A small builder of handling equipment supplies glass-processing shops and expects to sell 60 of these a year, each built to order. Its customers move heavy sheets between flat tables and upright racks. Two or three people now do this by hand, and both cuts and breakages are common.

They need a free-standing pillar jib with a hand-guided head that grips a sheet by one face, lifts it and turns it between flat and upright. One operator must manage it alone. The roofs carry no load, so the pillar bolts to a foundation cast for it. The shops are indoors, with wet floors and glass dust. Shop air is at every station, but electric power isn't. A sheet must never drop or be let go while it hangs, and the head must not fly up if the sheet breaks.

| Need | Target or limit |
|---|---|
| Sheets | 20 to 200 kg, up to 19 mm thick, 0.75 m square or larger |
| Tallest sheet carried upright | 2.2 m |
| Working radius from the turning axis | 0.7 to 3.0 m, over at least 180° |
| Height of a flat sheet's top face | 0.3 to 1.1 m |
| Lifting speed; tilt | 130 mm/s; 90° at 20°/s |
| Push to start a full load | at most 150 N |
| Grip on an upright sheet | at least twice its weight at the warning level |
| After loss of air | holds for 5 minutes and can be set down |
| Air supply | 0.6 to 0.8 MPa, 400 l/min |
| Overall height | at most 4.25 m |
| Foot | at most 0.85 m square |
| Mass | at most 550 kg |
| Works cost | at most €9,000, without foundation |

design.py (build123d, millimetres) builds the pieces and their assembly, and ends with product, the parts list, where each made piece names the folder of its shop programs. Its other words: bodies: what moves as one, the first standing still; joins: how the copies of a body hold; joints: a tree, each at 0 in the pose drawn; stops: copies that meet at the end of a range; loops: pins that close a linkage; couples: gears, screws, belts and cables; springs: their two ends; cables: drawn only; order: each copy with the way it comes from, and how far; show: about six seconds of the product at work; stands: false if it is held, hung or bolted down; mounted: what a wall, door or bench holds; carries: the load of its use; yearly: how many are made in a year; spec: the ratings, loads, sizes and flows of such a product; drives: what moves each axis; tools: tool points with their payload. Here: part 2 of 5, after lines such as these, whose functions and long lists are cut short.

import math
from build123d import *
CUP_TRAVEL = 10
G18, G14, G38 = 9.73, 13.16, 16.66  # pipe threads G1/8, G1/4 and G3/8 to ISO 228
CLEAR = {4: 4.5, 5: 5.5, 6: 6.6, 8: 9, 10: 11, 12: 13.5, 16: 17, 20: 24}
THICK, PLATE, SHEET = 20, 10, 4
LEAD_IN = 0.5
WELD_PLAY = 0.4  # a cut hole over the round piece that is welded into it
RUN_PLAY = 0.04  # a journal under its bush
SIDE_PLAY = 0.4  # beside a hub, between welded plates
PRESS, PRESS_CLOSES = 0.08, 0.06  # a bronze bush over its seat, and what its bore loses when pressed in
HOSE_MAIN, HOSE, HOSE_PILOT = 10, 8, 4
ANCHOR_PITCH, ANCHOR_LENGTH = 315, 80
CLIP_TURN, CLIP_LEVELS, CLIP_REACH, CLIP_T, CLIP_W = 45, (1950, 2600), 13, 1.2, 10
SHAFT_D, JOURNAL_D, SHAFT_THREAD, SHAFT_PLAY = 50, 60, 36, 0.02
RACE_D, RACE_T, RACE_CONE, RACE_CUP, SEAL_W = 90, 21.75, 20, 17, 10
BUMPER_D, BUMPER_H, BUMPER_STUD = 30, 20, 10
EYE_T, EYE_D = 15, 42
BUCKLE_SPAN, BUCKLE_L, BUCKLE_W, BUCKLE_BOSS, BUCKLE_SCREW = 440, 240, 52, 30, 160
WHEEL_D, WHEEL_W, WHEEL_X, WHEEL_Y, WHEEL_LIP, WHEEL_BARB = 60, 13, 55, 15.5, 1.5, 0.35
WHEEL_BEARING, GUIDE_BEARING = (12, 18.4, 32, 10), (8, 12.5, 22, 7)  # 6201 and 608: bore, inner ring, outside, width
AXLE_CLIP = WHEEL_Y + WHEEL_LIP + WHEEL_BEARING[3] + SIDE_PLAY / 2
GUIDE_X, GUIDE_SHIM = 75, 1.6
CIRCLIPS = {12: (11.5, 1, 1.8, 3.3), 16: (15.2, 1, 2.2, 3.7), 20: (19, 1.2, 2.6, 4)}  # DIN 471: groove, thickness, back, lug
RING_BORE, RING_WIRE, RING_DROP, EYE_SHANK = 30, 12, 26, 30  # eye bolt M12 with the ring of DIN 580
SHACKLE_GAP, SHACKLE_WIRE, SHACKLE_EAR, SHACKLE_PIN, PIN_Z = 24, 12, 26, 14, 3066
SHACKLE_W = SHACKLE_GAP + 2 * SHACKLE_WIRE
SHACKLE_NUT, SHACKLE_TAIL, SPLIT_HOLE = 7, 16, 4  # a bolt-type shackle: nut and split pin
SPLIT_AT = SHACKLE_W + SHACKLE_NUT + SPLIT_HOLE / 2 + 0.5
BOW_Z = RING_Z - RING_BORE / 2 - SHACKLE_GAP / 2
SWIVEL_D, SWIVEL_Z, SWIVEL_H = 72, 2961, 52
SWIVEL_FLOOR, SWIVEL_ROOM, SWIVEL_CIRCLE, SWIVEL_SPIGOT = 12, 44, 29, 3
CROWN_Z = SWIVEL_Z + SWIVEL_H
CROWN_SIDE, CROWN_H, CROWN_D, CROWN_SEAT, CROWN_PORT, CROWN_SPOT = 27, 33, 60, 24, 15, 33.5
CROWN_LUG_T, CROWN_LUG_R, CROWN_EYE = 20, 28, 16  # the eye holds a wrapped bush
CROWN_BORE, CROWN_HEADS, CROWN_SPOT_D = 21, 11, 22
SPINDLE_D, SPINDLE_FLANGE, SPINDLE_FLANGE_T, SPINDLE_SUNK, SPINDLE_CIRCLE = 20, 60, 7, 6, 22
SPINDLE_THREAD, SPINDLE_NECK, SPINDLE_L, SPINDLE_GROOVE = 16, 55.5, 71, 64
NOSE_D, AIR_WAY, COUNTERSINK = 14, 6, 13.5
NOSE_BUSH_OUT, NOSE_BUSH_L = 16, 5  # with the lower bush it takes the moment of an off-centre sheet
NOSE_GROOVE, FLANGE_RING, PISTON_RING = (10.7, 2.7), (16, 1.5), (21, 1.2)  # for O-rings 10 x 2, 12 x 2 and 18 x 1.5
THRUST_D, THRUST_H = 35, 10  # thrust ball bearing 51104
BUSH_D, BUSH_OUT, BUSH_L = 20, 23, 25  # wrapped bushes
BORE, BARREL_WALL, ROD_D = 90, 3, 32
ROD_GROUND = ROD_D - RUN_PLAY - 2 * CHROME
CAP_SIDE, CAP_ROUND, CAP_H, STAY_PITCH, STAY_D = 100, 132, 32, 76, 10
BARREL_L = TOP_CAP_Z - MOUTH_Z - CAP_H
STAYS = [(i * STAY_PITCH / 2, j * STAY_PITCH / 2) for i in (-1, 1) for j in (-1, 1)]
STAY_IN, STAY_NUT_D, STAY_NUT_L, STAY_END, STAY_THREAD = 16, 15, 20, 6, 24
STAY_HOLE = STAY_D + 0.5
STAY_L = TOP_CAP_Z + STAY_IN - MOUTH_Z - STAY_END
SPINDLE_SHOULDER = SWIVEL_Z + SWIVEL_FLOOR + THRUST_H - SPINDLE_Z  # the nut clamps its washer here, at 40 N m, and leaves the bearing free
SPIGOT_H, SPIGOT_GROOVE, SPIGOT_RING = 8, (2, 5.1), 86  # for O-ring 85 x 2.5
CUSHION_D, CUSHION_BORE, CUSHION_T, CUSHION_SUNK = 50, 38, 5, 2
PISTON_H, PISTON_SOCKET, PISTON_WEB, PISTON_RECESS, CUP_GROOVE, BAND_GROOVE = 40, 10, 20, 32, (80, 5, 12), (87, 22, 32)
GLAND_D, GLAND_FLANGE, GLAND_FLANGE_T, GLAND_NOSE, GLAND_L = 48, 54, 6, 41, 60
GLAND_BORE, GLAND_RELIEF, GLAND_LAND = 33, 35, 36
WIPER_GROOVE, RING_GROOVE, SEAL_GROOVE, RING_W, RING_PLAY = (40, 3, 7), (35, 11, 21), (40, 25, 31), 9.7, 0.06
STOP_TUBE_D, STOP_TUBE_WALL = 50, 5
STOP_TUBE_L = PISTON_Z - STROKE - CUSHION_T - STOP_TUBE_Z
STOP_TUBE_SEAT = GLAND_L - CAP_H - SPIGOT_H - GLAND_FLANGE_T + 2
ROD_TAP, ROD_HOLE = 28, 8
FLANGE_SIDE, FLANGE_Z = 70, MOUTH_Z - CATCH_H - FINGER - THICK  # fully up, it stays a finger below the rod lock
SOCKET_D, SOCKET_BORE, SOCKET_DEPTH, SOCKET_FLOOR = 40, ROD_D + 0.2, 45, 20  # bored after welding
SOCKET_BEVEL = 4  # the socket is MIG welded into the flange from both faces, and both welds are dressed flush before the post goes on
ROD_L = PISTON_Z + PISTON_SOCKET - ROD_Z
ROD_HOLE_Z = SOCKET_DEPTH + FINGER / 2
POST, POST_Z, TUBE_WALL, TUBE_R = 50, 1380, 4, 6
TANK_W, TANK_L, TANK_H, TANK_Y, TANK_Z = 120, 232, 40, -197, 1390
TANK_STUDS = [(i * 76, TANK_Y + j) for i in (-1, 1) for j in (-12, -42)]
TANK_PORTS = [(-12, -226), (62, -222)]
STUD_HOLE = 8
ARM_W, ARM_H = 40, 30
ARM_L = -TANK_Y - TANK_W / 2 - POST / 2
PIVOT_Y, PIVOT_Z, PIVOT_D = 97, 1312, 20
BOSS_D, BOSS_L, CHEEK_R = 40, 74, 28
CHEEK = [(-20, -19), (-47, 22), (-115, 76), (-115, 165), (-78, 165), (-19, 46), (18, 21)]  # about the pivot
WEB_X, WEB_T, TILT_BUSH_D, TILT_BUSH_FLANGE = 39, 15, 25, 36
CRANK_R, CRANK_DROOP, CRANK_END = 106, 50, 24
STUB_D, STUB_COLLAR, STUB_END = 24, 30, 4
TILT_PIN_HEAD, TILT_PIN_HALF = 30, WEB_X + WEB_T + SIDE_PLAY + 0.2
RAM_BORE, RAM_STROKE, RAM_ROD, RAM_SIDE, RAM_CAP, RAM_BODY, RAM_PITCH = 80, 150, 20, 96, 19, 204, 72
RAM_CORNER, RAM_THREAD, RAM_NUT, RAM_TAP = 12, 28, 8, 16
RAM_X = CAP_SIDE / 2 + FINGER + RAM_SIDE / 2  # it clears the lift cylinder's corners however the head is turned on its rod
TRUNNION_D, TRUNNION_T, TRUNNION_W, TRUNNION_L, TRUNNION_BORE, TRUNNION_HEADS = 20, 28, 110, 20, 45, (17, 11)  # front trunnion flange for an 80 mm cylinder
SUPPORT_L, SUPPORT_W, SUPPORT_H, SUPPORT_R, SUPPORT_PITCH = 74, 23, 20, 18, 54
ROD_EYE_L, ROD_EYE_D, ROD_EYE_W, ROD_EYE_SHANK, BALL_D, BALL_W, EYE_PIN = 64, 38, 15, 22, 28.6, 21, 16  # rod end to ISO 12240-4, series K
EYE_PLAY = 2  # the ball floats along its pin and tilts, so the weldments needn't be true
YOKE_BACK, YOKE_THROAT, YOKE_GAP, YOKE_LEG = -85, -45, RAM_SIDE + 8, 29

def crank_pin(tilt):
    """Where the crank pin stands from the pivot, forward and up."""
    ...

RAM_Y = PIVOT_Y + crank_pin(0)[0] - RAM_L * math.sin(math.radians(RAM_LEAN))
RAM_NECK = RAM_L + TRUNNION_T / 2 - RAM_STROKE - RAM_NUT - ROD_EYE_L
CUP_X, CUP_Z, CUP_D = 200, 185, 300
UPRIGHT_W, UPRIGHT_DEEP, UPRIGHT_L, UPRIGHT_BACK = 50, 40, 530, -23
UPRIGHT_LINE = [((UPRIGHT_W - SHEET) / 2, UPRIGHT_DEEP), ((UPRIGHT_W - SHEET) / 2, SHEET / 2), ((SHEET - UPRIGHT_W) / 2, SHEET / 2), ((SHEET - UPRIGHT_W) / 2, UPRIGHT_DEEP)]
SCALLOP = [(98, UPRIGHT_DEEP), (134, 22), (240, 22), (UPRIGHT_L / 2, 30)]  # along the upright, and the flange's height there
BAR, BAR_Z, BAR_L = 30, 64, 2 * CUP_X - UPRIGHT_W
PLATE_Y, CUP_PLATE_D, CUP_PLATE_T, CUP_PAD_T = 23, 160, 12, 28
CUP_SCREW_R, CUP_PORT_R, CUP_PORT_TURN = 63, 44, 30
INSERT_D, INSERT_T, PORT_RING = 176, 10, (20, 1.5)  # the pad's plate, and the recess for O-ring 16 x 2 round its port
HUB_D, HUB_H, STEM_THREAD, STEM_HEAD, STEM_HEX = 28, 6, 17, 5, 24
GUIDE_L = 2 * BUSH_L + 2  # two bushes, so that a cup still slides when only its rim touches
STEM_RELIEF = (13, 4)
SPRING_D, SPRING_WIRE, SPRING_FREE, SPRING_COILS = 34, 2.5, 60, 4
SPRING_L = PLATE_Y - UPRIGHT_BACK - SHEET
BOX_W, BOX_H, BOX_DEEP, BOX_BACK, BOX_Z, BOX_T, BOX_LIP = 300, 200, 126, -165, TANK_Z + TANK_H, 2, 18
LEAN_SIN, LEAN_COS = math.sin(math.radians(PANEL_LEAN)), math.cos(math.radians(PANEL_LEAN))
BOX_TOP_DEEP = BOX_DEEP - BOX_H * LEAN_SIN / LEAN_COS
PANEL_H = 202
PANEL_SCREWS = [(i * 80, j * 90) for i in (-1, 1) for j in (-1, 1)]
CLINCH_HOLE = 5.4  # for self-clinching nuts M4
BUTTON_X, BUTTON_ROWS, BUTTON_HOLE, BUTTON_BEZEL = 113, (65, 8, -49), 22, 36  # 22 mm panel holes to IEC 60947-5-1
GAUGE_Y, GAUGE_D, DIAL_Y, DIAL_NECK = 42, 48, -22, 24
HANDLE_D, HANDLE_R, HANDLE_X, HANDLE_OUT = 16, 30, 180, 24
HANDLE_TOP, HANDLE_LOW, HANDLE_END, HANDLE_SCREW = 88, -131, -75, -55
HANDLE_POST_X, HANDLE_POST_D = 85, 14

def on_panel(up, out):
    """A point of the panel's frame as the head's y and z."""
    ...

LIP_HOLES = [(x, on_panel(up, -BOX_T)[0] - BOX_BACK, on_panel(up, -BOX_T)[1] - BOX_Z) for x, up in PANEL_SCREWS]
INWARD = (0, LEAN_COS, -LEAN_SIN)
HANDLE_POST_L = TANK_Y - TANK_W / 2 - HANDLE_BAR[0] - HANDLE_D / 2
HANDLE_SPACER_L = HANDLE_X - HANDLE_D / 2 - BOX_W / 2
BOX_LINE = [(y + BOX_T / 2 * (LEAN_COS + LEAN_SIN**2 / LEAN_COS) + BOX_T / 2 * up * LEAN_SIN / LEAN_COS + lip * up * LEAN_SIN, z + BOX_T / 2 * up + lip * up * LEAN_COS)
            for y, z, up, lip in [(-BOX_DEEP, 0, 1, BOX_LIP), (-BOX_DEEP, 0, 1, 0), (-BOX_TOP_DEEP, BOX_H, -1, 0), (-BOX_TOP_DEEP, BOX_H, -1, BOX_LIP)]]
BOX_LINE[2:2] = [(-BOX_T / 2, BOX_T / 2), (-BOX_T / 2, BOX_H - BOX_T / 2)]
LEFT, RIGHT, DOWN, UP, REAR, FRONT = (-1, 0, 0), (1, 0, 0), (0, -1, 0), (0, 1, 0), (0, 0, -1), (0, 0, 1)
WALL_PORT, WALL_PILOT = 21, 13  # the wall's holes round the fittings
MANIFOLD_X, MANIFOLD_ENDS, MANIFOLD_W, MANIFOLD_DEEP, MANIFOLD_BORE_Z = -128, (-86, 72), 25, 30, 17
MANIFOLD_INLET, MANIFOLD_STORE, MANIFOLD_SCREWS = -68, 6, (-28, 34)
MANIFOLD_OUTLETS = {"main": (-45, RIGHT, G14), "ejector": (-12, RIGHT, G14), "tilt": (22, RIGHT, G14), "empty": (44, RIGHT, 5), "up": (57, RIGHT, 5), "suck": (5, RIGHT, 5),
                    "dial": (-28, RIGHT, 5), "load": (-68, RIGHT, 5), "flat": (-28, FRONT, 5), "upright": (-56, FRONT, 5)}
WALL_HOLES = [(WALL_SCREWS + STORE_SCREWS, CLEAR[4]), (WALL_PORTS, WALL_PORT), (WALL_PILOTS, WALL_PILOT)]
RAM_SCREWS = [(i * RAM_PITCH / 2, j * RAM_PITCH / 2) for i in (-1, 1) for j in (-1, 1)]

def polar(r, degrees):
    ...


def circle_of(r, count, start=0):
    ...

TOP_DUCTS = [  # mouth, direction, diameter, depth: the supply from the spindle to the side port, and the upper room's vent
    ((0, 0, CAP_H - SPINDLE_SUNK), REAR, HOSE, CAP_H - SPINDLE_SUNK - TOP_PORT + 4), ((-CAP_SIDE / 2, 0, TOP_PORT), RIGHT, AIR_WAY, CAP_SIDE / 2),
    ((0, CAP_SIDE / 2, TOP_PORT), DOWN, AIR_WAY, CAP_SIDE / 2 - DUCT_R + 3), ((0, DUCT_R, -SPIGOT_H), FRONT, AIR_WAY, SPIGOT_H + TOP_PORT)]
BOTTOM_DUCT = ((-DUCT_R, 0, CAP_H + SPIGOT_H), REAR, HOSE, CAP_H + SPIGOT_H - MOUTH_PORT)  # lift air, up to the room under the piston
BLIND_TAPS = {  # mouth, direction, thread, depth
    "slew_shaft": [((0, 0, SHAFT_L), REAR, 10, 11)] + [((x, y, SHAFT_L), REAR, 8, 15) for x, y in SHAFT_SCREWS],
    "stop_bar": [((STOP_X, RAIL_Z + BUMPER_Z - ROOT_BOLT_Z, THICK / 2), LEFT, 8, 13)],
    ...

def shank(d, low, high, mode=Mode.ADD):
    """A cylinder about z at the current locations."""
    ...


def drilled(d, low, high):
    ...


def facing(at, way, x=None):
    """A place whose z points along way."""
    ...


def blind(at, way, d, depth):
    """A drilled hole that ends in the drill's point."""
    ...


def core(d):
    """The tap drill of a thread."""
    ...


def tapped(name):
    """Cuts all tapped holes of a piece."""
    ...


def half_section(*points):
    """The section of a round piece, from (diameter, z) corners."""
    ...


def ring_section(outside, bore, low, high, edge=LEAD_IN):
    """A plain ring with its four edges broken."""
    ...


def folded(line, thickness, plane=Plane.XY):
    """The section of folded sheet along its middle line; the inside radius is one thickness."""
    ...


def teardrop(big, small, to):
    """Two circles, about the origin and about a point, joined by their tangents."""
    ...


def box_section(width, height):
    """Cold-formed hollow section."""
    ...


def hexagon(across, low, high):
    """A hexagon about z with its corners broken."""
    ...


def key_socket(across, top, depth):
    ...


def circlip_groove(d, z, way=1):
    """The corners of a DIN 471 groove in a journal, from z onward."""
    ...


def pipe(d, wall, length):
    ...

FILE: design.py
def make_axle():
    d, end = WHEEL_BEARING[0], AXLE_CLIP + 3.5
    side = [*circlip_groove(d, AXLE_CLIP), (d - RUN_PLAY, end - LEAD_IN), (d - RUN_PLAY - 2 * LEAD_IN, end), (0, end)]
    with BuildPart() as axle:
        revolve(half_section(*side, *[(a, -z) for a, z in reversed(side)]), Axis.Z)
    return axle.part


def make_wheel():
    """The bearing is pressed in against a lip, and a barb closes behind it."""
    seat, barb, top = WHEEL_BEARING[2] - 0.08, WHEEL_BEARING[2] - 2 * WHEEL_BARB, WHEEL_LIP + WHEEL_BEARING[3] + 0.1
    with BuildPart() as wheel:
        revolve(half_section((seat - 5, 0), (WHEEL_D - 2, 0), (WHEEL_D, 1), (WHEEL_D, WHEEL_W - 1), (WHEEL_D - 2, WHEEL_W), (barb + 1, WHEEL_W),
                             (barb, WHEEL_W - 1), (barb, top), (seat, top), (seat, WHEEL_LIP), (seat - 5, WHEEL_LIP)), Axis.Z)
    return wheel.part


def make_wheel_spacer():
    with BuildPart() as spacer:
        revolve(ring_section(17, WHEEL_BEARING[0] + 0.2, 0, WHEEL_Y + WHEEL_LIP - THICK / 2, 0.3), Axis.Z)
    return spacer.part


# ================================================================ Swivel
def make_swivel_housing():
    with BuildPart() as housing:
        revolve(half_section((BUSH_OUT, 0), (SWIVEL_D - 2, 0), (SWIVEL_D, 1), (SWIVEL_D, SWIVEL_H - LEAD_IN), (SWIVEL_D - 2 * LEAD_IN, SWIVEL_H), (SWIVEL_ROOM + 2 * LEAD_IN, SWIVEL_H),
                             (SWIVEL_ROOM, SWIVEL_H - LEAD_IN), (SWIVEL_ROOM, SWIVEL_FLOOR + 3), (THRUST_D + 1, SWIVEL_FLOOR + 3), (THRUST_D + 1, SWIVEL_FLOOR),
                             (BUSH_OUT + 2 * LEAD_IN, SWIVEL_FLOOR), (BUSH_OUT, SWIVEL_FLOOR - LEAD_IN)), Axis.Z)
        tapped("swivel_housing")
    return housing.part


def make_swivel_cap():
    spigot, pin, bore, floor = SWIVEL_ROOM - 0.05, PIN_Z - CROWN_Z, NOSE_D + 0.1, NOSE_BUSH_L - SWIVEL_SPIGOT
    with BuildPart() as cap:
        revolve(half_section((NOSE_BUSH_OUT + 2 * LEAD_IN, -SWIVEL_SPIGOT), (spigot - 2 * LEAD_IN, -SWIVEL_SPIGOT), (spigot, LEAD_IN - SWIVEL_SPIGOT), (spigot, 0), (SWIVEL_D - 2 * LEAD_IN, 0), (SWIVEL_D, LEAD_IN),
                             (SWIVEL_D, CROWN_SIDE), (CROWN_D, CROWN_H), (0, CROWN_H), (0, CROWN_BORE), (bore, CROWN_BORE), (bore, floor), (NOSE_BUSH_OUT, floor),
                             (NOSE_BUSH_OUT, LEAD_IN - SWIVEL_SPIGOT)), Axis.Z)
        with BuildSketch(Plane.XZ):  # the lug for the shackle
            Polygon((-CROWN_LUG_R, CROWN_H), (CROWN_LUG_R, CROWN_H), (CROWN_LUG_R, pin), (-CROWN_LUG_R, pin), align=None)
            with Locations((0, pin)):
                Circle(CROWN_LUG_R)
                Circle(CROWN_EYE / 2, mode=Mode.SUBTRACT)
            with Locations((0, CROWN_H)):
                Rectangle(SWIVEL_D, SWIVEL_D, align=(Align.CENTER, Align.MAX), mode=Mode.SUBTRACT)
        extrude(amount=CROWN_LUG_T / 2, both=True)
        with Locations(circle_of(SWIVEL_CIRCLE, 4, 45)):
            drilled(CLEAR[6], 0, CROWN_H)
            drilled(CROWN_HEADS, CROWN_SEAT, CROWN_H)
        with Locations(facing((-CROWN_SPOT, 0, CROWN_PORT), RIGHT)):
            drilled(CROWN_SPOT_D, -5, 0)  # spot face
            drilled(AIR_WAY, 0, CROWN_SPOT)
        tapped("swivel_cap")
    return cap.part


def make_swivel_spindle():
    flange, stem, nose, (groove, wide) = SPINDLE_FLANGE - 0.05, SPINDLE_D - RUN_PLAY, NOSE_D - RUN_PLAY, NOSE_GROOVE
    with BuildPart() as spindle:
        revolve(half_section((AIR_WAY, 0), (flange - 2 * LEAD_IN, 0), (flange, LEAD_IN), (flange, SPINDLE_FLANGE_T - LEAD_IN), (flange - 2 * LEAD_IN, SPINDLE_FLANGE_T), (stem, SPINDLE_FLANGE_T),
                             (stem, SPINDLE_SHOULDER - 0.3), (stem - 0.6, SPINDLE_SHOULDER), (SPINDLE_THREAD, SPINDLE_SHOULDER), (SPINDLE_THREAD, SPINDLE_NECK - 1), (nose, SPINDLE_NECK),
                             (nose, SPINDLE_GROOVE), (groove, SPINDLE_GROOVE), (groove, SPINDLE_GROOVE + wide),
                             (nose, SPINDLE_GROOVE + wide), (nose, SPINDLE_L - 1), (nose - 1, SPINDLE_L), (AIR_WAY, SPINDLE_L)), Axis.Z)
        with Locations([(x, y, SPINDLE_FLANGE_T) for x, y in circle_of(SPINDLE_CIRCLE, 4, 45)]):
            CounterSinkHole(CLEAR[6] / 2, COUNTERSINK / 2, counter_sink_angle=90)
    return spindle.part


# ================================================================ Lift cylinder
def cap_spigot(z, way):
    """The corners of a cap's spigot with its O-ring groove, from the cap's face outward."""
    d = BORE - 0.1
    return [(a, z + way * b) for a, b in [(d, 0), (d, SPIGOT_GROOVE[0]), (SPIGOT_RING, SPIGOT_GROOVE[0]), (SPIGOT_RING, SPIGOT_GROOVE[1]), (d, SPIGOT_GROOVE[1]), (d, SPIGOT_H - 1), (d - 1.2, SPIGOT_H)]]


def make_top_cap():
    floor, (ring, deep) = CAP_H - SPINDLE_SUNK, FLANGE_RING
    with BuildPart() as cap:
        revolve(half_section((0, -SPIGOT_H), *reversed(cap_spigot(0, -1)), (CAP_ROUND, 0), (CAP_ROUND, CAP_H), (SPINDLE_FLANGE + 2 * LEAD_IN, CAP_H), (SPINDLE_FLANGE, CAP_H - LEAD_IN),
                             (SPINDLE_FLANGE, floor), (ring, floor), (ring, floor - deep), (0, floor - deep)), Axis.Z)
        Box(CAP_SIDE, CAP_SIDE, 4 * CAP_H, mode=Mode.INTERSECT)
        tapped("top_cap")
        for duct in TOP_DUCTS:
            blind(*duct)
    return cap.part


def make_bottom_cap():
    top = CAP_H + SPIGOT_H
    with BuildPart() as cap:
        revolve(half_section((GLAND_D, 0), (CAP_ROUND, 0), (CAP_ROUND, CAP_H), *cap_spigot(CAP_H, 1), (GLAND_D + 2 * LEAD_IN, top), (GLAND_D, top - LEAD_IN)), Axis.Z)
        Box(CAP_SIDE, CAP_SIDE, 4 * CAP_H, mode=Mode.INTERSECT)
        with Locations(STAYS):
            drilled(STAY_HOLE, 0, CAP_H)
            drilled(STAY_NUT_D + 1, 0, STAY_NUT_L)
        tapped("bottom_cap")
        blind(*BOTTOM_DUCT)
    return cap.part


def make_barrel():
    return pipe(BORE + 2 * BARREL_WALL, BARREL_WALL, BARREL_L)


def make_stay_rod():
    with BuildPart() as rod:
        shank(STAY_D, 0, STAY_L)
    return rod.part


def make_piston():
    d, (cup, cup_low, cup_top), (band, band_low, band_top) = BORE - 0.6, CUP_GROOVE, BAND_GROOVE
    floor, (ring, deep) = PISTON_H - CUSHION_SUNK, PISTON_RING
    with BuildPart() as piston:
        revolve(half_section((ROD_D + 0.05 + 2 * LEAD_IN, 0), (d - 2, 0), (d, 1), (d, cup_low), (cup, cup_low), (cup, cup_top), (d, cup_top), (d, band_low), (band, band_low), (band, band_top), (d, band_top),
                             (d, PISTON_H - 1), (d - 2, PISTON_H), (CUSHION_D + 0.2, PISTON_H), (CUSHION_D + 0.2, floor), (PISTON_RECESS, floor), (PISTON_RECESS, PISTON_WEB), (CLEAR[16], PISTON_WEB),
                             (CLEAR[16], PISTON_SOCKET + deep), (ring, PISTON_SOCKET + deep), (ring, PISTON_SOCKET), (ROD_D + 0.05, PISTON_SOCKET), (ROD_D + 0.05, LEAD_IN)), Axis.Z)
    return piston.part


def make_piston_rod():
    with BuildPart() as rod:
        shank(ROD_GROUND, 0, ROD_L)
        chamfer(rod.edges().filter_by(GeomType.CIRCLE), 1)
        with Locations([facing((way * ROD_D / 2, 0, ROD_HOLE_Z), (way, 0, 0)) for way in (1, -1)]):  # a pin spanner holds the rod here while its screws are tightened
            CounterSinkHole(ROD_HOLE / 2, ROD_HOLE / 2 + 1, ROD_D / 2, counter_sink_angle=90)
        tapped("piston_rod")
    return rod.part


def make_rod_bush():
    seat, bore, nose, top = GLAND_D + PRESS, GLAND_BORE, GLAND_NOSE + PRESS, CAP_H + SPIGOT_H
    grooves = [corner for floor, low, high in (SEAL_GROOVE, RING_GROOVE, WIPER_GROOVE) for corner in ((bore, high), (floor, high), (floor, low), (bore, low))]
    with BuildPart() as bush:
        revolve(half_section((bore + 2 * LEAD_IN, 0), (seat - 1, 0), (seat, 1), (seat, top), (GLAND_FLANGE, top), (GLAND_FLANGE, top + GLAND_FLANGE_T), (nose, top + GLAND_FLANGE_T),
                             (nose, GLAND_L - 1), (nose - 1, GLAND_L), (GLAND_RELIEF + 2 * LEAD_IN, GLAND_L), (GLAND_RELIEF, GLAND_L - LEAD_IN), (GLAND_RELIEF, GLAND_LAND + 2), (bore, GLAND_LAND),
                             *grooves, (bore, LEAD_IN)), Axis.Z)
    return bush.part


def make_stop_tube():
    with BuildPart() as tube:
        add(pipe(STOP_TUBE_D, STOP_TUBE_WALL, STOP_TUBE_L))
        revolve(half_section((0, 0), (GLAND_NOSE + 2 * LEAD_IN, 0), (GLAND_NOSE, LEAD_IN), (GLAND_NOSE, STOP_TUBE_SEAT), (0, STOP_TUBE_SEAT)), Axis.Z, mode=Mode.SUBTRACT)
    return tube.part


def make_cushion_ring():
    return pipe(CUSHION_D, (CUSHION_D - CUSHION_BORE) / 2, CUSHION_T)


# ================================================================ Head
def make_head_flange():
    with BuildPart() as flange:
        with BuildSketch():
            RectangleRounded(FLANGE_SIDE, FLANGE_SIDE, 6)
            Circle((SOCKET_D + WELD_PLAY) / 2, mode=Mode.SUBTRACT)
        extrude(amount=THICK)
        chamfer(edges().filter_by(GeomType.CIRCLE).sort_by(SortBy.RADIUS)[-2:], SOCKET_BEVEL)
    return flange.part


def make_rod_socket():
    bore = SOCKET_BORE
    with BuildPart() as socket:
        revolve(half_section((CLEAR[16], -SOCKET_FLOOR), (SOCKET_D - 2, -SOCKET_FLOOR), (SOCKET_D, 1 - SOCKET_FLOOR), (SOCKET_D, SOCKET_DEPTH - 2), (SOCKET_D - 4, SOCKET_DEPTH),
                             (bore + 2, SOCKET_DEPTH), (bore, SOCKET_DEPTH - 1), (bore, 0), (CLEAR[16], 0)), Axis.Z)
    return socket.part


def make_post():
    with BuildPart() as post:
        extrude(box_section(POST, POST), FLANGE_Z - POST_Z)
    return post.part


def make_arm():
    with BuildPart() as arm:
        extrude(box_section(ARM_W, ARM_H), ARM_L)
    return arm.part


def make_reserve_tube():
    with BuildPart() as tube:
        extrude(box_section(TANK_W, TANK_H), TANK_L / 2, both=True)
        tapped("reserve_tube")
    return tube.part


def make_reserve_end():
    with BuildPart() as end:
        with BuildSketch():
            RectangleRounded(TANK_W - 2, TANK_H - 2, TUBE_R - 1)
        extrude(amount=SHEET)
    return end.part


def make_cheek():
    with BuildPart() as cheek:
        with BuildSketch():
            Circle(CHEEK_R)
            Polygon(*CHEEK, align=None)
            Circle((BOSS_D + WELD_PLAY) / 2, mode=Mode.SUBTRACT)
        extrude(amount=PLATE)
    return cheek.part


def make_pivot_boss():
    with BuildPart() as boss:
        revolve(ring_section(BOSS_D, PIVOT_D, -BOSS_L / 2, BOSS_L / 2), Axis.Z)
        tapped("pivot_boss")
    return boss.part


def make_cylinder_bracket():
    """A fork round the tilt cylinder, welded to the arm, the post and the right cheek."""
    inner, outer, cheek, toe = RAM_X - YOKE_GAP / 2, RAM_X + YOKE_GAP / 2, POST / 2 + PLATE, RAM_Y + SUPPORT_L / 2 + 2
    with BuildPart() as bracket:
        with BuildSketch():
            Polygon((-POST / 2, YOKE_BACK), (outer, YOKE_BACK), (outer + YOKE_LEG, YOKE_BACK + YOKE_LEG), (outer + YOKE_LEG, toe), (outer, toe), (outer, YOKE_THROAT), (inner, YOKE_THROAT),
                    (inner, toe), (cheek, toe), (cheek, -POST / 2), (-POST / 2, -POST / 2), align=None)
            fillet([corner for corner in vertices() if corner.X > cheek + 1], 6)
        extrude(amount=THICK)
        tapped("cylinder_bracket")
    return bracket.part


def make_crank_pin():
    """A spigot that is welded into the crank, a collar, and a journal with a circlip groove."""
    d, middle = EYE_PIN - RUN_PLAY, RAM_X - WEB_X - WEB_T
    collar, clip = middle - BALL_W / 2 - EYE_PLAY, middle + BALL_W / 2 + EYE_PLAY
    with BuildPart() as pin:
        revolve(half_section((0, -WEB_T), (STUB_D - 4, -WEB_T), (STUB_D, 2 - WEB_T), (STUB_D, 0), (STUB_COLLAR, 0), (STUB_COLLAR, collar - 8), (EYE_PIN + 4, collar), (d, collar),
                             *circlip_groove(EYE_PIN, clip), (d, clip + STUB_END - 1), (d - 2, clip + STUB_END), (0, clip + STUB_END)), Axis.Z)
    return pin.part


def make_tilt_pin():
    d, side = PIVOT_D - RUN_PLAY, TILT_PIN_HALF
    with BuildPart() as pin:
        revolve(half_section((0, -side - 5), (d - 2, -side - 5), (d, -side - 4), *reversed(circlip_groove(PIVOT_D, -side, -1)), (d, side), (TILT_PIN_HEAD, side), (TILT_PIN_HEAD, side + 4), (TILT_PIN_HEAD - 2, side + 5), (0, side + 5)), Axis.Z)
    return pin.part


def make_tilt_bush():
    seat, bore, flange = TILT_BUSH_D + PRESS, PIVOT_D + PRESS_CLOSES, BOSS_L / 2 + SIDE_PLAY - WEB_X
    with BuildPart() as bush:
        revolve(half_section((bore + 2 * LEAD_IN, flange), (TILT_BUSH_FLANGE, flange), (TILT_BUSH_FLANGE, 0), (seat, 0), (seat, WEB_T - LEAD_IN), (seat - 2 * LEAD_IN, WEB_T),
                             (bore + 2 * LEAD_IN, WEB_T), (bore, WEB_T - LEAD_IN), (bore, flange + LEAD_IN)), Axis.Z)
    return bush.part


# ================================================================ Cup frame
def make_upright():
    with BuildPart() as upright:
        extrude(folded(UPRIGHT_LINE, SHEET), UPRIGHT_L / 2, both=True)
        with BuildSketch(Plane.YZ):  # the flanges are cut back where the cups yield; as far as the brake allows
            for way in (1, -1):
                Polygon(*[(high, way * along) for along, high in SCALLOP], (UPRIGHT_DEEP, way * UPRIGHT_L / 2), align=None)
        extrude(amount=UPRIGHT_W, both=True, mode=Mode.SUBTRACT)
        with Locations([facing((0, 0, way * CUP_Z), UP) for way in (1, -1)]):
            drilled(HUB_D + WELD_PLAY, 0, SHEET)
    return upright.part


def make_cross_bar():
    """A cross bar is also the vacuum duct of two cups."""
    with BuildPart() as bar:
        extrude(box_section(BAR, BAR), BAR_L / 2, both=True)
        tapped("cross_bar")
    return bar.part


def web_outline():
    with BuildSketch() as outline:
        Rectangle(BAR - 2 * TUBE_WALL, 2 * BAR_Z - BAR)
        Circle(CHEEK_R)
    return outline.sketch


def make_web():
    with BuildPart() as web:
        extrude(web_outline(), WEB_T)
        with Locations((0, 0, WEB_T)):
            CounterSinkHole(TILT_BUSH_D / 2, TILT_BUSH_D / 2 + LEAD_IN, counter_sink_angle=90)
    return web.part


def make_crank_web():
    """The crank also bears on the back of the lower cross bar."""
    pin = crank_pin(0)
    with BuildPart() as web:
        with BuildSketch():
            add(web_outline())
            add(teardrop(CHEEK_R, CRANK_END, pin))
            Polygon((0, 0), (pin[0], pin[1] - CRANK_END / 2), Vector(pin) + polar(CRANK_END, -CRANK_DROOP), (-BAR / 2, TUBE_R - BAR_Z - BAR / 2), (0, -BAR_Z), align=None)
            with Locations((0, -BAR_Z)):
                Rectangle(BAR, BAR, mode=Mode.SUBTRACT)
            with Locations(pin):
                Circle((STUB_D + WELD_PLAY) / 2, mode=Mode.SUBTRACT)
        extrude(amount=WEB_T)
        with Locations(facing((0, 0, 0), REAR)):
            CounterSinkHole(TILT_BUSH_D / 2, TILT_BUSH_D / 2 + LEAD_IN, counter_sink_angle=90)
    return web.part


def make_stem_guide():
    with BuildPart() as guide:
        revolve(ring_section(HUB_D, BUSH_OUT, 0, GUIDE_L), Axis.Z)
    return guide.part


def make_cup_stem():
    d, length, (relief, wide) = BUSH_D - RUN_PLAY, GUIDE_L + CUP_TRAVEL, STEM_RELIEF
    with BuildPart() as stem:
        revolve(half_section((0, 0), (d, 0), (d, length - LEAD_IN), (d - 2 * LEAD_IN, length), (relief, length), (relief, length + wide), (16, length + wide),
                             (16, length + STEM_THREAD - 1.5), (relief, length + STEM_THREAD), (0, length + STEM_THREAD)), Axis.Z)
        with BuildSketch():
            RegularPolygon(STEM_HEX / 2, 6, major_radius=False)
        extrude(amount=-STEM_HEAD)
    return stem.part


def make_cup_disc():
    with BuildPart() as disc:
        revolve(half_section((16, -HUB_H), (HUB_D - 2, -HUB_H), (HUB_D, 1 - HUB_H), (HUB_D, 0), (CUP_PLATE_D - 8, 0), (CUP_PLATE_D, 4), (CUP_PLATE_D, CUP_PLATE_T), (16, CUP_PLATE_T)), Axis.Z)  # tapped M16
        with PolarLocations(CUP_SCREW_R, 6):
            drilled(CLEAR[8], 0, CUP_PLATE_T)
        with Locations(polar(CUP_PORT_R, CUP_PORT_TURN)):
            drilled(PORT_RING[0], CUP_PLATE_T - PORT_RING[1], CUP_PLATE_T)
        tapped("cup_disc")
    return disc.part


def make_cup_spring():
    return pipe(SPRING_D, SPRING_WIRE, SPRING_L)


# ================================================================ Control box
def make_box_shell():
    with BuildPart() as shell:
        extrude(folded(BOX_LINE, BOX_T, Plane.YZ), BOX_W / 2 - BOX_T, both=True)
        for holes, d in WALL_HOLES:
            with Locations([facing((x, 0, BOX_H / 2 + y), DOWN) for x, y in holes]):
                drilled(d, 0, BOX_T)
        for holes, d in ((TANK_STUDS, STUD_HOLE), (TANK_PORTS, WALL_PORT)):
            with Locations([(x, y - BOX_BACK) for x, y in holes]):
                drilled(d, 0, BOX_T)
        with Locations([facing(at, INWARD) for at in LIP_HOLES]):
            drilled(CLINCH_HOLE, -1, BOX_T + 1)
    return shell.part


def make_box_side():
    y, z = on_panel(HANDLE_TOP, HANDLE_SCREW)
    with BuildPart() as side:
        with BuildSketch():
            Polygon((0, 0), (0, BOX_H), (-BOX_TOP_DEEP, BOX_H), (-BOX_DEEP, 0), align=None)
            fillet(vertices(), 2 * BOX_T)
            with Locations((y - BOX_BACK, z - BOX_Z)):
                Circle(CLEAR[6] / 2, mode=Mode.SUBTRACT)
        extrude(amount=BOX_T)
    return side.part


def make_panel():
    with BuildPart() as panel:
        with BuildSketch():
            RectangleRounded(BOX_W, PANEL_H, 3)
            with Locations([(way * BUTTON_X, y) for way in (-1, 1) for y in BUTTON_ROWS]):
                Circle(BUTTON_HOLE / 2 + 0.2, mode=Mode.SUBTRACT)
            with Locations((0, GAUGE_Y)):
                Circle(GAUGE_D / 2 + 0.3, mode=Mode.SUBTRACT)
            with Locations((0, DIAL_Y)):
                Circle(DIAL_NECK / 2 + 0.3, mode=Mode.SUBTRACT)
            with Locations(PANEL_SCREWS):
                Circle(CLEAR[4] / 2, mode=Mode.SUBTRACT)
        extrude(amount=BOX_T)
    return panel.part


HANDLE_PATH = [(way * HANDLE_X, y, z) for way in (-1, 1) for y, z in [(HANDLE_TOP, HANDLE_END), (HANDLE_TOP, HANDLE_OUT), (HANDLE_LOW, HANDLE_OUT)][::-way]]
HANDLE_HOLES = ([((way * HANDLE_X, HANDLE_TOP, HANDLE_SCREW), (-way, 0, 0)) for way in (-1, 1)]
                + [((way * HANDLE_POST_X, HANDLE_LOW, HANDLE_OUT), (0, LEAN_SIN, -LEAN_COS)) for way in (-1, 1)])


def make_handle():
    with BuildPart() as handle:
        with BuildLine() as path:
            FilletPolyline(*HANDLE_PATH, radius=HANDLE_R)
        with BuildSketch(Plane(origin=HANDLE_PATH[0])):
            Circle(HANDLE_D / 2)
        sweep(path=path.line)
        with Locations([facing(at, way) for at, way in HANDLE_HOLES]):
            drilled(CLEAR[6], -HANDLE_D, HANDLE_D)
    return handle.part


def make_handle_post():
    with BuildPart() as post:
        shank(HANDLE_POST_D, 0, HANDLE_POST_L)
        chamfer(post.edges().filter_by(GeomType.CIRCLE), LEAD_IN)
        tapped("handle_post")
    return post.part


def make_handle_spacer():
    with BuildPart() as spacer:
        add(pipe(HANDLE_POST_D, (HANDLE_POST_D - CLEAR[6]) / 2, HANDLE_SPACER_L))
        chamfer(edges().filter_by(GeomType.CIRCLE).sort_by(SortBy.RADIUS)[-2:], LEAD_IN)
    return spacer.part


MANIFOLD_MOUTHS = {name: (MANIFOLD_W / 2, y, MANIFOLD_BORE_Z) if way == RIGHT else (0, y, MANIFOLD_DEEP) for name, (y, way, d) in MANIFOLD_OUTLETS.items()}
MANIFOLD_TAPS = ([((0, end, MANIFOLD_BORE_Z), way, G18, 10) for end, way in zip(MANIFOLD_ENDS, (UP, DOWN))] + [((0, MANIFOLD_INLET, 0), FRONT, G14, 9), ((0, MANIFOLD_STORE, 0), FRONT, 5, 6)]
                 + [(MANIFOLD_MOUTHS[name], LEFT if way == RIGHT else REAR, d, 8 if d == G14 else 6) for name, (y, way, d) in MANIFOLD_OUTLETS.items()])
MANIFOLD_REACH = {FRONT: MANIFOLD_BORE_Z, REAR: MANIFOLD_DEEP - MANIFOLD_BORE_Z, LEFT: MANIFOLD_W / 2}  # from a face to the long bore
BLIND_TAPS["distributor"] = [((0, y, 0), FRONT, 4, 7) for y in MANIFOLD_SCREWS]


def make_distributor():
    with BuildPart() as bar:
        with Locations((0, MANIFOLD_ENDS[0], 0)):
            Box(MANIFOLD_W, MANIFOLD_ENDS[1] - MANIFOLD_ENDS[0], MANIFOLD_DEEP, align=(Align.CENTER, Align.MIN, Align.MIN))
        with Locations(facing((0, 0, MANIFOLD_BORE_Z), UP)):
            drilled(core(G18), *MANIFOLD_ENDS)
        for at, way, d, depth in MANIFOLD_TAPS:
            with Locations(facing(at, way)):
                drilled(d, 0, depth)
            if d != G18:
                blind(at, way, core(d), MANIFOLD_REACH[way])
        tapped("distributor")
    return bar.part


# ================================================================ Standard parts
HEXAGONS = {6: (10, 4, 5.2), 10: (16, 6.4, 8.4), 14: (21, 8.8, 12.8), 16: (24, 10, 14.8), 20: (30, 12.5, 18), 36: (55, 22.5, 18)}  # across flats, head, nut
WASHERS = {6: (6.4, 12, 1.6), 8: (8.4, 16, GUIDE_SHIM), 16: (17, 30, 3), 20: (21, 37, 3), 36: (37, 66, 5)}
CAP_HEADS = {5: (8.5, 4), 6: (10, 5), 8: (13, 6), 10: (16, 8), 16: (24, 14)}  # head, key
BUTTON_HEADS = {4: (7.6, 2.2, 2.5), 5: (9.5, 2.75, 3), 6: (10.5, 3.3, 4), 8: (14, 4.4, 5)}  # head, height, key


def screw_section(d, length, *head):
    return half_section((0, -length), (d - 1, -length), (d, 0.5 - length), *head)


def make_hex_bolt(d, length):
    with BuildPart() as bolt:
        revolve(screw_section(d, length, (d, 0), (0, 0)), Axis.Z)
        add(hexagon(HEXAGONS[d][0], 0, HEXAGONS[d][1]))
    return bolt.part


def make_cap_screw(d, length):
    head, key = CAP_HEADS[d]
    with BuildPart() as screw:
        revolve(screw_section(d, length, (d, 0), (head, 0), (head, 0.9 * d), (head - 0.2 * d, d), (0, d)), Axis.Z)
        add(key_socket(key, d, 0.55 * d), mode=Mode.SUBTRACT)
    return screw.part


def make_button_screw(d, length):
    head, high, key = BUTTON_HEADS[d]
    with BuildPart() as screw:
        revolve(screw_section(d, length, (d, 0), (head, 0), (head, 0.15 * high), (0.88 * head, 0.5 * high), (0.5 * head, high), (0, high)), Axis.Z)
        add(key_socket(key, high, 0.6 * high), mode=Mode.SUBTRACT)
    return screw.part


def make_countersunk_screw(d, length):
    with BuildPart() as screw:
        revolve(screw_section(d, length, (d, -0.62 * d), (2.24 * d, 0), (0, 0)), Axis.Z)
        add(key_socket(4, 0, 2.6), mode=Mode.SUBTRACT)
    return screw.part


def make_grub_screw(d, length, key):
    with BuildPart() as screw:
        revolve(screw_section(d, length, (d, 0), (0, 0)), Axis.Z)
        add(key_socket(key, 0, 4), mode=Mode.SUBTRACT)
    return screw.part


def make_nut(d, high=None, insert=0):
    across = HEXAGONS[d][0]
    high = high or HEXAGONS[d][2]
    with BuildPart() as nut:
        add(hexagon(across, 0, high))
        if insert:
            revolve(half_section((0, high), (0.94 * across, high), (0.8 * across, high + insert), (0, high + insert)), Axis.Z)
        drilled(d, 0, high + insert)
    return nut.part


def make_washer(bore, outside, thick):
    return pipe(outside, (outside - bore) / 2, thick)


def make_anchor():
    with BuildPart() as stud:  # the part that stands above the floor; the rest lies in the concrete
        shank(20, 0, ANCHOR_LENGTH)
        chamfer(stud.edges().sort_by(Axis.Z)[-1], 2)
    return stud.part


def make_clinch_nut():
    with BuildPart() as nut:
        revolve(half_section((4, -0.9), (CLINCH_HOLE, -0.9), (CLINCH_HOLE, 0), (7.9, 0), (7.9, 2), (4, 2)), Axis.Z)
    return nut.part


def make_weld_stud():
    with BuildPart() as stud:
        shank(7.5, 0, 1)
        shank(6, 0, 12)
    return stud.part


def make_stay_nut():
    with BuildPart() as nut:
        add(pipe(STAY_NUT_D, (STAY_NUT_D - STAY_D) / 2, STAY_NUT_L))
        add(key_socket(10, 5, 5), mode=Mode.SUBTRACT)
    return nut.part

def make_circlip(d):
    groove, thick, back, lug = CIRCLIPS[d]
    with BuildPart() as ring:
        with BuildSketch():
            with Locations((0, 0.2 * back)):
                Circle(groove / 2 + 0.8 * back)
            with Locations((-3.6, -groove / 2 - 1), (3.6, -groove / 2 - 1)):
                Circle(lug / 2 + 0.2)
                Circle(0.85, mode=Mode.SUBTRACT)
            Circle(groove / 2, mode=Mode.SUBTRACT)
            Rectangle(3.4, d, align=(Align.CENTER, Align.MAX), mode=Mode.SUBTRACT)
        extrude(amount=thick)
    return ring.part


def make_o_ring(bore, cord):
    with BuildPart() as ring:
        Torus((bore + cord) / 2, cord / 2)
    return ring.part


def make_inner_ring(bore, land, outside, wide):
    return pipe(land, (land - bore) / 2, wide)


def make_outer_ring(bore, land, outside, wide):
    with BuildPart() as ring:  # with the balls and shields, which stand back from the faces
        revolve(half_section((land + 0.1, 0.4), (outside - 4, 0.4), (outside - 4, 0), (outside - 0.6, 0), (outside, 0.3), (outside, wide - 0.3), (outside - 0.6, wide),
                             (outside - 4, wide), (outside - 4, wide - 0.4), (land + 0.1, wide - 0.4)), Axis.Z)
    return ring.part


RACE_ANGLE, ROLLER_LEAN, RACE_APEX, ROLLER_AT, ROLLERS = 16, 14.1, -128, 143.5, 20  # 30210


def make_taper_cup():
    slope = 2 * math.tan(math.radians(RACE_ANGLE))
    with BuildPart() as cup:
        revolve(half_section((0.08 - RACE_APEX * slope, 0), (RACE_D - 3, 0), (RACE_D, 1.5), (RACE_D, RACE_CUP), (0.08 + (RACE_CUP - RACE_APEX) * slope, RACE_CUP)), Axis.Z)
    return cup.part


def make_taper_cone():
    slope = 2 * math.tan(math.radians(2 * ROLLER_LEAN - RACE_ANGLE))
    front, low, high = RACE_T - RACE_CONE, 4.4, 19.2
    d_low, d_high = (low - RACE_APEX) * slope - 0.08, (high - RACE_APEX) * slope - 0.08
    with BuildPart() as cone:
        revolve(half_section((SHAFT_D, front), (d_low + 2, front), (d_low + 2, low), (d_low, low), (d_high, high), (d_high + 6, high), (d_high + 6, RACE_T), (SHAFT_D + 2, RACE_T), (SHAFT_D, RACE_T - 1)), Axis.Z)
    return cone.part


def make_taper_rollers():
    taper, long = math.tan(math.radians(RACE_ANGLE - ROLLER_LEAN)), 13.6
    roller = Pos(0, 0, RACE_APEX) * Rot(0, ROLLER_LEAN, 0) * Pos(0, 0, ROLLER_AT)
    with BuildPart() as rollers:
        with BuildSketch(roller * Plane.XZ.location):  # the cage
            with Locations((1.5, 0)):
                Rectangle(1.2, long + 2)
        revolve(axis=Axis.Z)
        with Locations([Rot(0, 0, 360 * k / ROLLERS) * roller for k in range(ROLLERS)]):
            Cone((ROLLER_AT - long / 2) * taper, (ROLLER_AT + long / 2) * taper, long)
    return rollers.part


def make_lip_seal():
    room = RACE_D - JOURNAL_D
    case = [(0.93, 0), (1, 0.1), (1, 0.9), (0.93, 1), (0.76, 1), (0.72, 0.28)]
    lip = [(0.3, 0.28), (0.25, 0.42), (0.4, 0.66), (0.36, 0.88), (0.23, 0.95), (0, 0.72), (0.2, 0.28), (0.22, 0)]
    with BuildPart() as seal:
        revolve(half_section(*[(JOURNAL_D + a * room, b * SEAL_W) for a, b in case], *[(JOURNAL_D - 0.1 + 2 * a * SEAL_W, b * SEAL_W) for a, b in lip]), Axis.Z)
    return seal.part


def make_u_cup(bore, outside, high, lip=0.06):
    """A lip seal whose lips open toward +z; each stands proud by that share of its width."""
    wide = outside - bore
    shape = [(0.5, 0.55), (0.3, 1), (0.12, 1), (-lip, 0.82), (0.05, 0.4), (0.05, 0), (0.95, 0), (0.95, 0.4), (1 + lip, 0.82), (0.88, 1), (0.7, 1)]
    with BuildPart() as seal:
        revolve(half_section(*[(bore + a * wide, b * high) for a, b in shape]), Axis.Z)
    return seal.part


THRUST_BALL_BEARING_BORE = 20  # bore of the shaft washer
THRUST_BALL_BEARING_OD = 35  # outside diameter of the housing washer
THRUST_BALL_BEARING_H = 10  # height
THRUST_BALL_BEARING_HB = 21  # bore of the housing washer, clear of the shaft
THRUST_BALL_BEARING_R = 0.3  # smallest corner radius of the washers
THRUST_BALL_BEARING_BALL = 5.556  # ball diameter
THRUST_BALL_BEARING_N = 13  # balls


def thrust_ball_bearing_helper(bore, outside):
    with BuildPart() as washer:
        Cylinder(outside / 2, (THRUST_BALL_BEARING_H - 0.55 * THRUST_BALL_BEARING_BALL) / 2, align=(Align.CENTER, Align.CENTER, Align.MIN))
        Cylinder(bore / 2, THRUST_BALL_BEARING_H, mode=Mode.SUBTRACT)
        fillet(washer.edges().filter_by(GeomType.CIRCLE).group_by(Axis.Z)[0], THRUST_BALL_BEARING_R)
        with Locations((0, 0, THRUST_BALL_BEARING_H / 2 + 0.02 * THRUST_BALL_BEARING_BALL - 0.02)):
            Torus((THRUST_BALL_BEARING_BORE + THRUST_BALL_BEARING_OD) / 4, 0.52 * THRUST_BALL_BEARING_BALL, mode=Mode.SUBTRACT)  # the groove that the balls run in
    return washer.part


def make_thrust_ball_bearing_housing_washer():
    return thrust_ball_bearing_helper(THRUST_BALL_BEARING_HB, THRUST_BALL_BEARING_OD)


def make_thrust_ball_bearing_balls():
    with BuildPart() as balls:
        Cylinder((THRUST_BALL_BEARING_BORE + THRUST_BALL_BEARING_OD) / 4 + 0.58 * THRUST_BALL_BEARING_BALL, 0.35 * THRUST_BALL_BEARING_BALL)  # the cage
        Cylinder((THRUST_BALL_BEARING_BORE + THRUST_BALL_BEARING_OD) / 4 - 0.58 * THRUST_BALL_BEARING_BALL, THRUST_BALL_BEARING_H, mode=Mode.SUBTRACT)
        with PolarLocations((THRUST_BALL_BEARING_BORE + THRUST_BALL_BEARING_OD) / 4, THRUST_BALL_BEARING_N):
            Sphere(THRUST_BALL_BEARING_BALL / 2)
    return Pos(0, 0, THRUST_BALL_BEARING_H / 2) * balls.part


def make_thrust_ball_bearing_shaft_washer():
    return Location((0, 0, THRUST_BALL_BEARING_H), (180, 0, 0)) * thrust_ball_bearing_helper(THRUST_BALL_BEARING_BORE, THRUST_BALL_BEARING_OD - 0.2)


def make_guide_ring(bore, outside, wide):
    with BuildPart() as ring:
        add(pipe(outside, (outside - bore) / 2, wide))
        Box(outside, 3, outside, align=(Align.MIN, Align.CENTER, Align.CENTER), mode=Mode.SUBTRACT)
    return ring.part


def make_bumper_plate():
    with BuildPart() as plate:
        shank(BUMPER_D, 0, 2)
        shank(8, -BUMPER_STUD, 0)
    return plate.part


def make_bumper_rubber():
    with BuildPart() as rubber:
        shank(BUMPER_D, 2, BUMPER_H)
        fillet(rubber.edges().sort_by(Axis.Z)[-1], 2)
    return rubber.part


def make_grease_nipple():
    with BuildPart() as nipple:
        revolve(half_section((2, -8), (10, -8), (10, 0), (12, 0), (12, 20), (8, 28), (7, 48), (5, 50), (6.5, 53), (4, 57), (2, 57)), Axis.Z)
        add(hexagon(14, 0, 7))
    return nipple.part


def make_hose_clip():
    """The hose runs along y, beside the screw."""
    r = HOSE_MAIN / 2 + 0.2
    with BuildPart() as clip:
        with BuildSketch(Plane.XZ):
            with Locations((-CLIP_REACH, r + CLIP_T)):
                Circle(r + CLIP_T)
            Polygon((-CLIP_REACH, 0), (6, 0), (6, 2 * CLIP_T), (-CLIP_REACH, 2 * CLIP_T), align=None)
            with Locations((-CLIP_REACH, r + CLIP_T)):
                Circle(r, mode=Mode.SUBTRACT)
        extrude(amount=CLIP_W / 2, both=True)
        drilled(5.3, 0, 2 * CLIP_T)
    return clip.part


def make_buckle_body():
    with BuildPart() as body:
        with BuildSketch(Plane.XZ):
            side = [(15, -BUCKLE_L / 2), (BUCKLE_W / 2, 45 - BUCKLE_L / 2), (BUCKLE_W / 2, BUCKLE_L / 2 - 45), (15, BUCKLE_L / 2)]
            Polygon(*side, *[(-x, -z) for x, z in side], align=None)
            RectangleRounded(BUCKLE_W - 18, BUCKLE_L - 2 * BUCKLE_BOSS, 6, mode=Mode.SUBTRACT)
        extrude(amount=8, both=True)
        for way in (1, -1):
            shank(32, way * (BUCKLE_L / 2 - BUCKLE_BOSS), way * BUCKLE_L / 2)
        drilled(20, -BUCKLE_L / 2, BUCKLE_L / 2)
    return body.part


def make_buckle_eye():
    with BuildPart() as eye:
        with BuildSketch(Plane.XZ):
            Circle(EYE_D / 2)
            Rectangle(20, 34, align=(Align.CENTER, Align.MIN))
            Circle(16.4 / 2, mode=Mode.SUBTRACT)
        extrude(amount=EYE_T / 2, both=True)
        shank(20, 30, BUCKLE_SCREW)
    return eye.part


def make_eye_bolt():
    with BuildPart() as bolt:
        revolve(half_section((0, -EYE_SHANK), (10, -EYE_SHANK), (12, 1 - EYE_SHANK), (12, 0), (30, 0), (30, 4.5), (7, 10), (0, 10)), Axis.Z)
        with Locations(Location((0, 0, RING_DROP), (90, 0, 0))):
            Torus((RING_BORE + RING_WIRE) / 2, RING_WIRE / 2)
    return bolt.part


def make_shackle_bow():
    r, leg = (SHACKLE_GAP + SHACKLE_WIRE) / 2, BOW_Z - PIN_Z
    with BuildPart() as bow:
        with BuildLine(Plane.YZ) as path:
            Line((-r, 9), (-r, leg))
            ThreePointArc((-r, leg), (0, leg + r), (r, leg))
            Line((r, leg), (r, 9))
        with BuildSketch(Plane.XY.offset(9)):
            with Locations((0, -r)):
                Circle(SHACKLE_WIRE / 2 - 0.05)
        sweep(path=path.line)
        with Locations(facing((0, 0, 0), UP)):
            for way in (1, -1):
                shank(SHACKLE_EAR, way * SHACKLE_GAP / 2, way * (SHACKLE_GAP / 2 + SHACKLE_WIRE))
            drilled(SHACKLE_PIN + 0.1, -SHACKLE_GAP, SHACKLE_GAP)
    return bow.part


def make_shackle_pin():
    shank_d = SHACKLE_PIN - RUN_PLAY
    with BuildPart() as pin:
        revolve(screw_section(SHACKLE_PIN, SHACKLE_W + SHACKLE_TAIL, (SHACKLE_PIN, 3 - SHACKLE_W), (shank_d, 3 - SHACKLE_W), (shank_d, 0), (0, 0)), Axis.Z)
        add(hexagon(HEXAGONS[SHACKLE_PIN][0], 0, HEXAGONS[SHACKLE_PIN][1]))
        with Locations(facing((0, 0, -SPLIT_AT), RIGHT)):
            drilled(SPLIT_HOLE, -SHACKLE_PIN, SHACKLE_PIN)
    return pin.part


SPLIT_D, SPLIT_L, SPLIT_EYE_W, SPLIT_EYE_H, SPLIT_LONGER, SPLIT_OPEN = 3.6, 25, 7.1, 8, 4, 60  # ISO 1234, 4 x 25


def make_split_pin():
    """As fitted: the eye's foot lies on z = 0, and the legs open behind the shackle's pin."""
    gap, turn = 0.01 * SPLIT_D, math.radians(SPLIT_OPEN)
    r, h = (SPLIT_EYE_W - SPLIT_D) / 2 + gap, SPLIT_EYE_H - SPLIT_EYE_W / 2
    r_foot = (h * h + gap * gap - r * r) / (2 * (r - gap))
    x, z = (r_foot + gap) * r / (r_foot + r), r_foot * h / (r_foot + r)
    with BuildPart() as pin:
        for side, length in ((1, SPLIT_L + SPLIT_LONGER), (-1, SPLIT_L)):
            with BuildSketch() as section:  # half-round wire, the flat inside
                Circle(SPLIT_D / 2)
                with Locations((side * (gap - SPLIT_D), 0)):
                    Rectangle(2 * SPLIT_D, 2 * SPLIT_D, mode=Mode.SUBTRACT)
            knee = (side * (gap + SPLIT_D - SPLIT_D * math.cos(turn)), -SHACKLE_PIN - SPLIT_D * math.sin(turn))
            tail = length - SHACKLE_PIN - SPLIT_D * turn
            with BuildLine(Plane.XZ) as leg:
                Line((side * gap, 0), (side * gap, -SHACKLE_PIN))
                TangentArc((side * gap, -SHACKLE_PIN), knee, tangent=(0, -1))
                Line(knee, (knee[0] + side * tail * math.sin(turn), knee[1] - tail * math.cos(turn)))
            sweep(section.sketch, path=leg.line)
        with BuildLine(Plane.XZ) as eye_line:
            foot = TangentArc((-gap, 0), (-x, z), tangent=(0, 1))
            eye = TangentArc((-x, z), (x, z), tangent=foot % 1)
            TangentArc((x, z), (gap, 0), tangent=eye % 1)
        sweep(section.sketch, path=eye_line.line)
    return pin.part


def make_cup_pad():
    """A 300 mm pad with three sealing lips; z = 0 is its back."""
    lips = [corner for d in (248, 212) for corner in ((d, 16), (d + 4, CUP_PAD_T - 2), (d, CUP_PAD_T - 2), (d - 12, 16))]
    with BuildPart() as pad:
        revolve(half_section((0, 0), (226, 0), (244, 3), (256, 10), (CUP_D, CUP_PAD_T - 3), (CUP_D, CUP_PAD_T), (CUP_D - 8, CUP_PAD_T), (256, 16), *lips, (0, 16)), Axis.Z)
        drilled(INSERT_D, 0, INSERT_T)
        with PolarLocations(79, 8, 7.5):  # studs that keep the glass from bowing
            shank(20, 16, 22)
        with Locations(polar(CUP_PORT_R, CUP_PORT_TURN)):
            drilled(HOSE, 0, CUP_PAD_T)
    return pad.part


def make_pad_insert():
    with BuildPart() as insert:
        shank(INSERT_D, 0, INSERT_T)
        with PolarLocations(CUP_SCREW_R, 6):
            drilled(8, 0, INSERT_T)
        with Locations(polar(CUP_PORT_R, CUP_PORT_TURN)):
            drilled(HOSE, 0, INSERT_T)
    return insert.part


def make_ram_body():
    """The tilt cylinder: z = 0 is its front face, and the rod points down."""
    with BuildPart() as body:
        with BuildSketch(Plane.XY, Plane.XY.offset(RAM_BODY - RAM_CAP)):
            RectangleRounded(RAM_SIDE, RAM_SIDE, RAM_CORNER)
        extrude(amount=RAM_CAP)
        shank(RAM_BORE + 6, RAM_CAP, RAM_BODY - RAM_CAP)
        with Locations(RAM_SCREWS):
            shank(10, RAM_CAP, RAM_BODY - RAM_CAP)
            drilled(10, 0, RAM_TAP)
            drilled(10, RAM_BODY - RAM_TAP, RAM_BODY)
        drilled(RAM_BORE, RAM_CAP, RAM_BODY - RAM_CAP)
        drilled(RAM_ROD + 0.1, 0, RAM_CAP)
        for z, way in ((RAM_CAP / 2, 1), (RAM_BODY - RAM_CAP / 2, -1)):
            with Locations(facing((0, -RAM_SIDE / 2, z), UP)):
                drilled(G18, 0, 14)
            with Locations((0, 4 - RAM_BORE / 2, z)):
                drilled(AIR_WAY, 0, way * RAM_CAP / 2)
    return body.part


def make_ram_rod():
    """z = 0 is the rod's shoulder."""
    piston = RAM_NECK + RAM_STROKE + RAM_CAP
    with BuildPart() as rod:
        revolve(screw_section(16, RAM_THREAD, (16, 0), (RAM_ROD, 0), (RAM_ROD, piston), (RAM_BORE - 0.1, piston),
                              (RAM_BORE - 0.1, piston + RAM_BODY - 2 * RAM_CAP - RAM_STROKE), (0, piston + RAM_BODY - 2 * RAM_CAP - RAM_STROKE)), Axis.Z)
    return rod.part


def make_trunnion_flange():
    """The pins lie along x through the origin, and the cylinder stands on top."""
    with BuildPart() as flange:
        with BuildSketch():
            RectangleRounded(RAM_SIDE, RAM_SIDE, RAM_CORNER)
        extrude(amount=TRUNNION_T / 2, both=True)
        with Locations(facing((0, 0, 0), RIGHT)):
            shank(TRUNNION_T - 2, -TRUNNION_W / 2, TRUNNION_W / 2)
            shank(TRUNNION_D - RUN_PLAY, -TRUNNION_W / 2 - TRUNNION_L, TRUNNION_W / 2 + TRUNNION_L)
        drilled(TRUNNION_BORE, -TRUNNION_T / 2, TRUNNION_T / 2)
        with Locations([facing((x, y, -TRUNNION_T / 2), REAR) for x, y in RAM_SCREWS]):
            CounterBoreHole(CLEAR[10] / 2, TRUNNION_HEADS[0] / 2, TRUNNION_HEADS[1])
    return flange.part
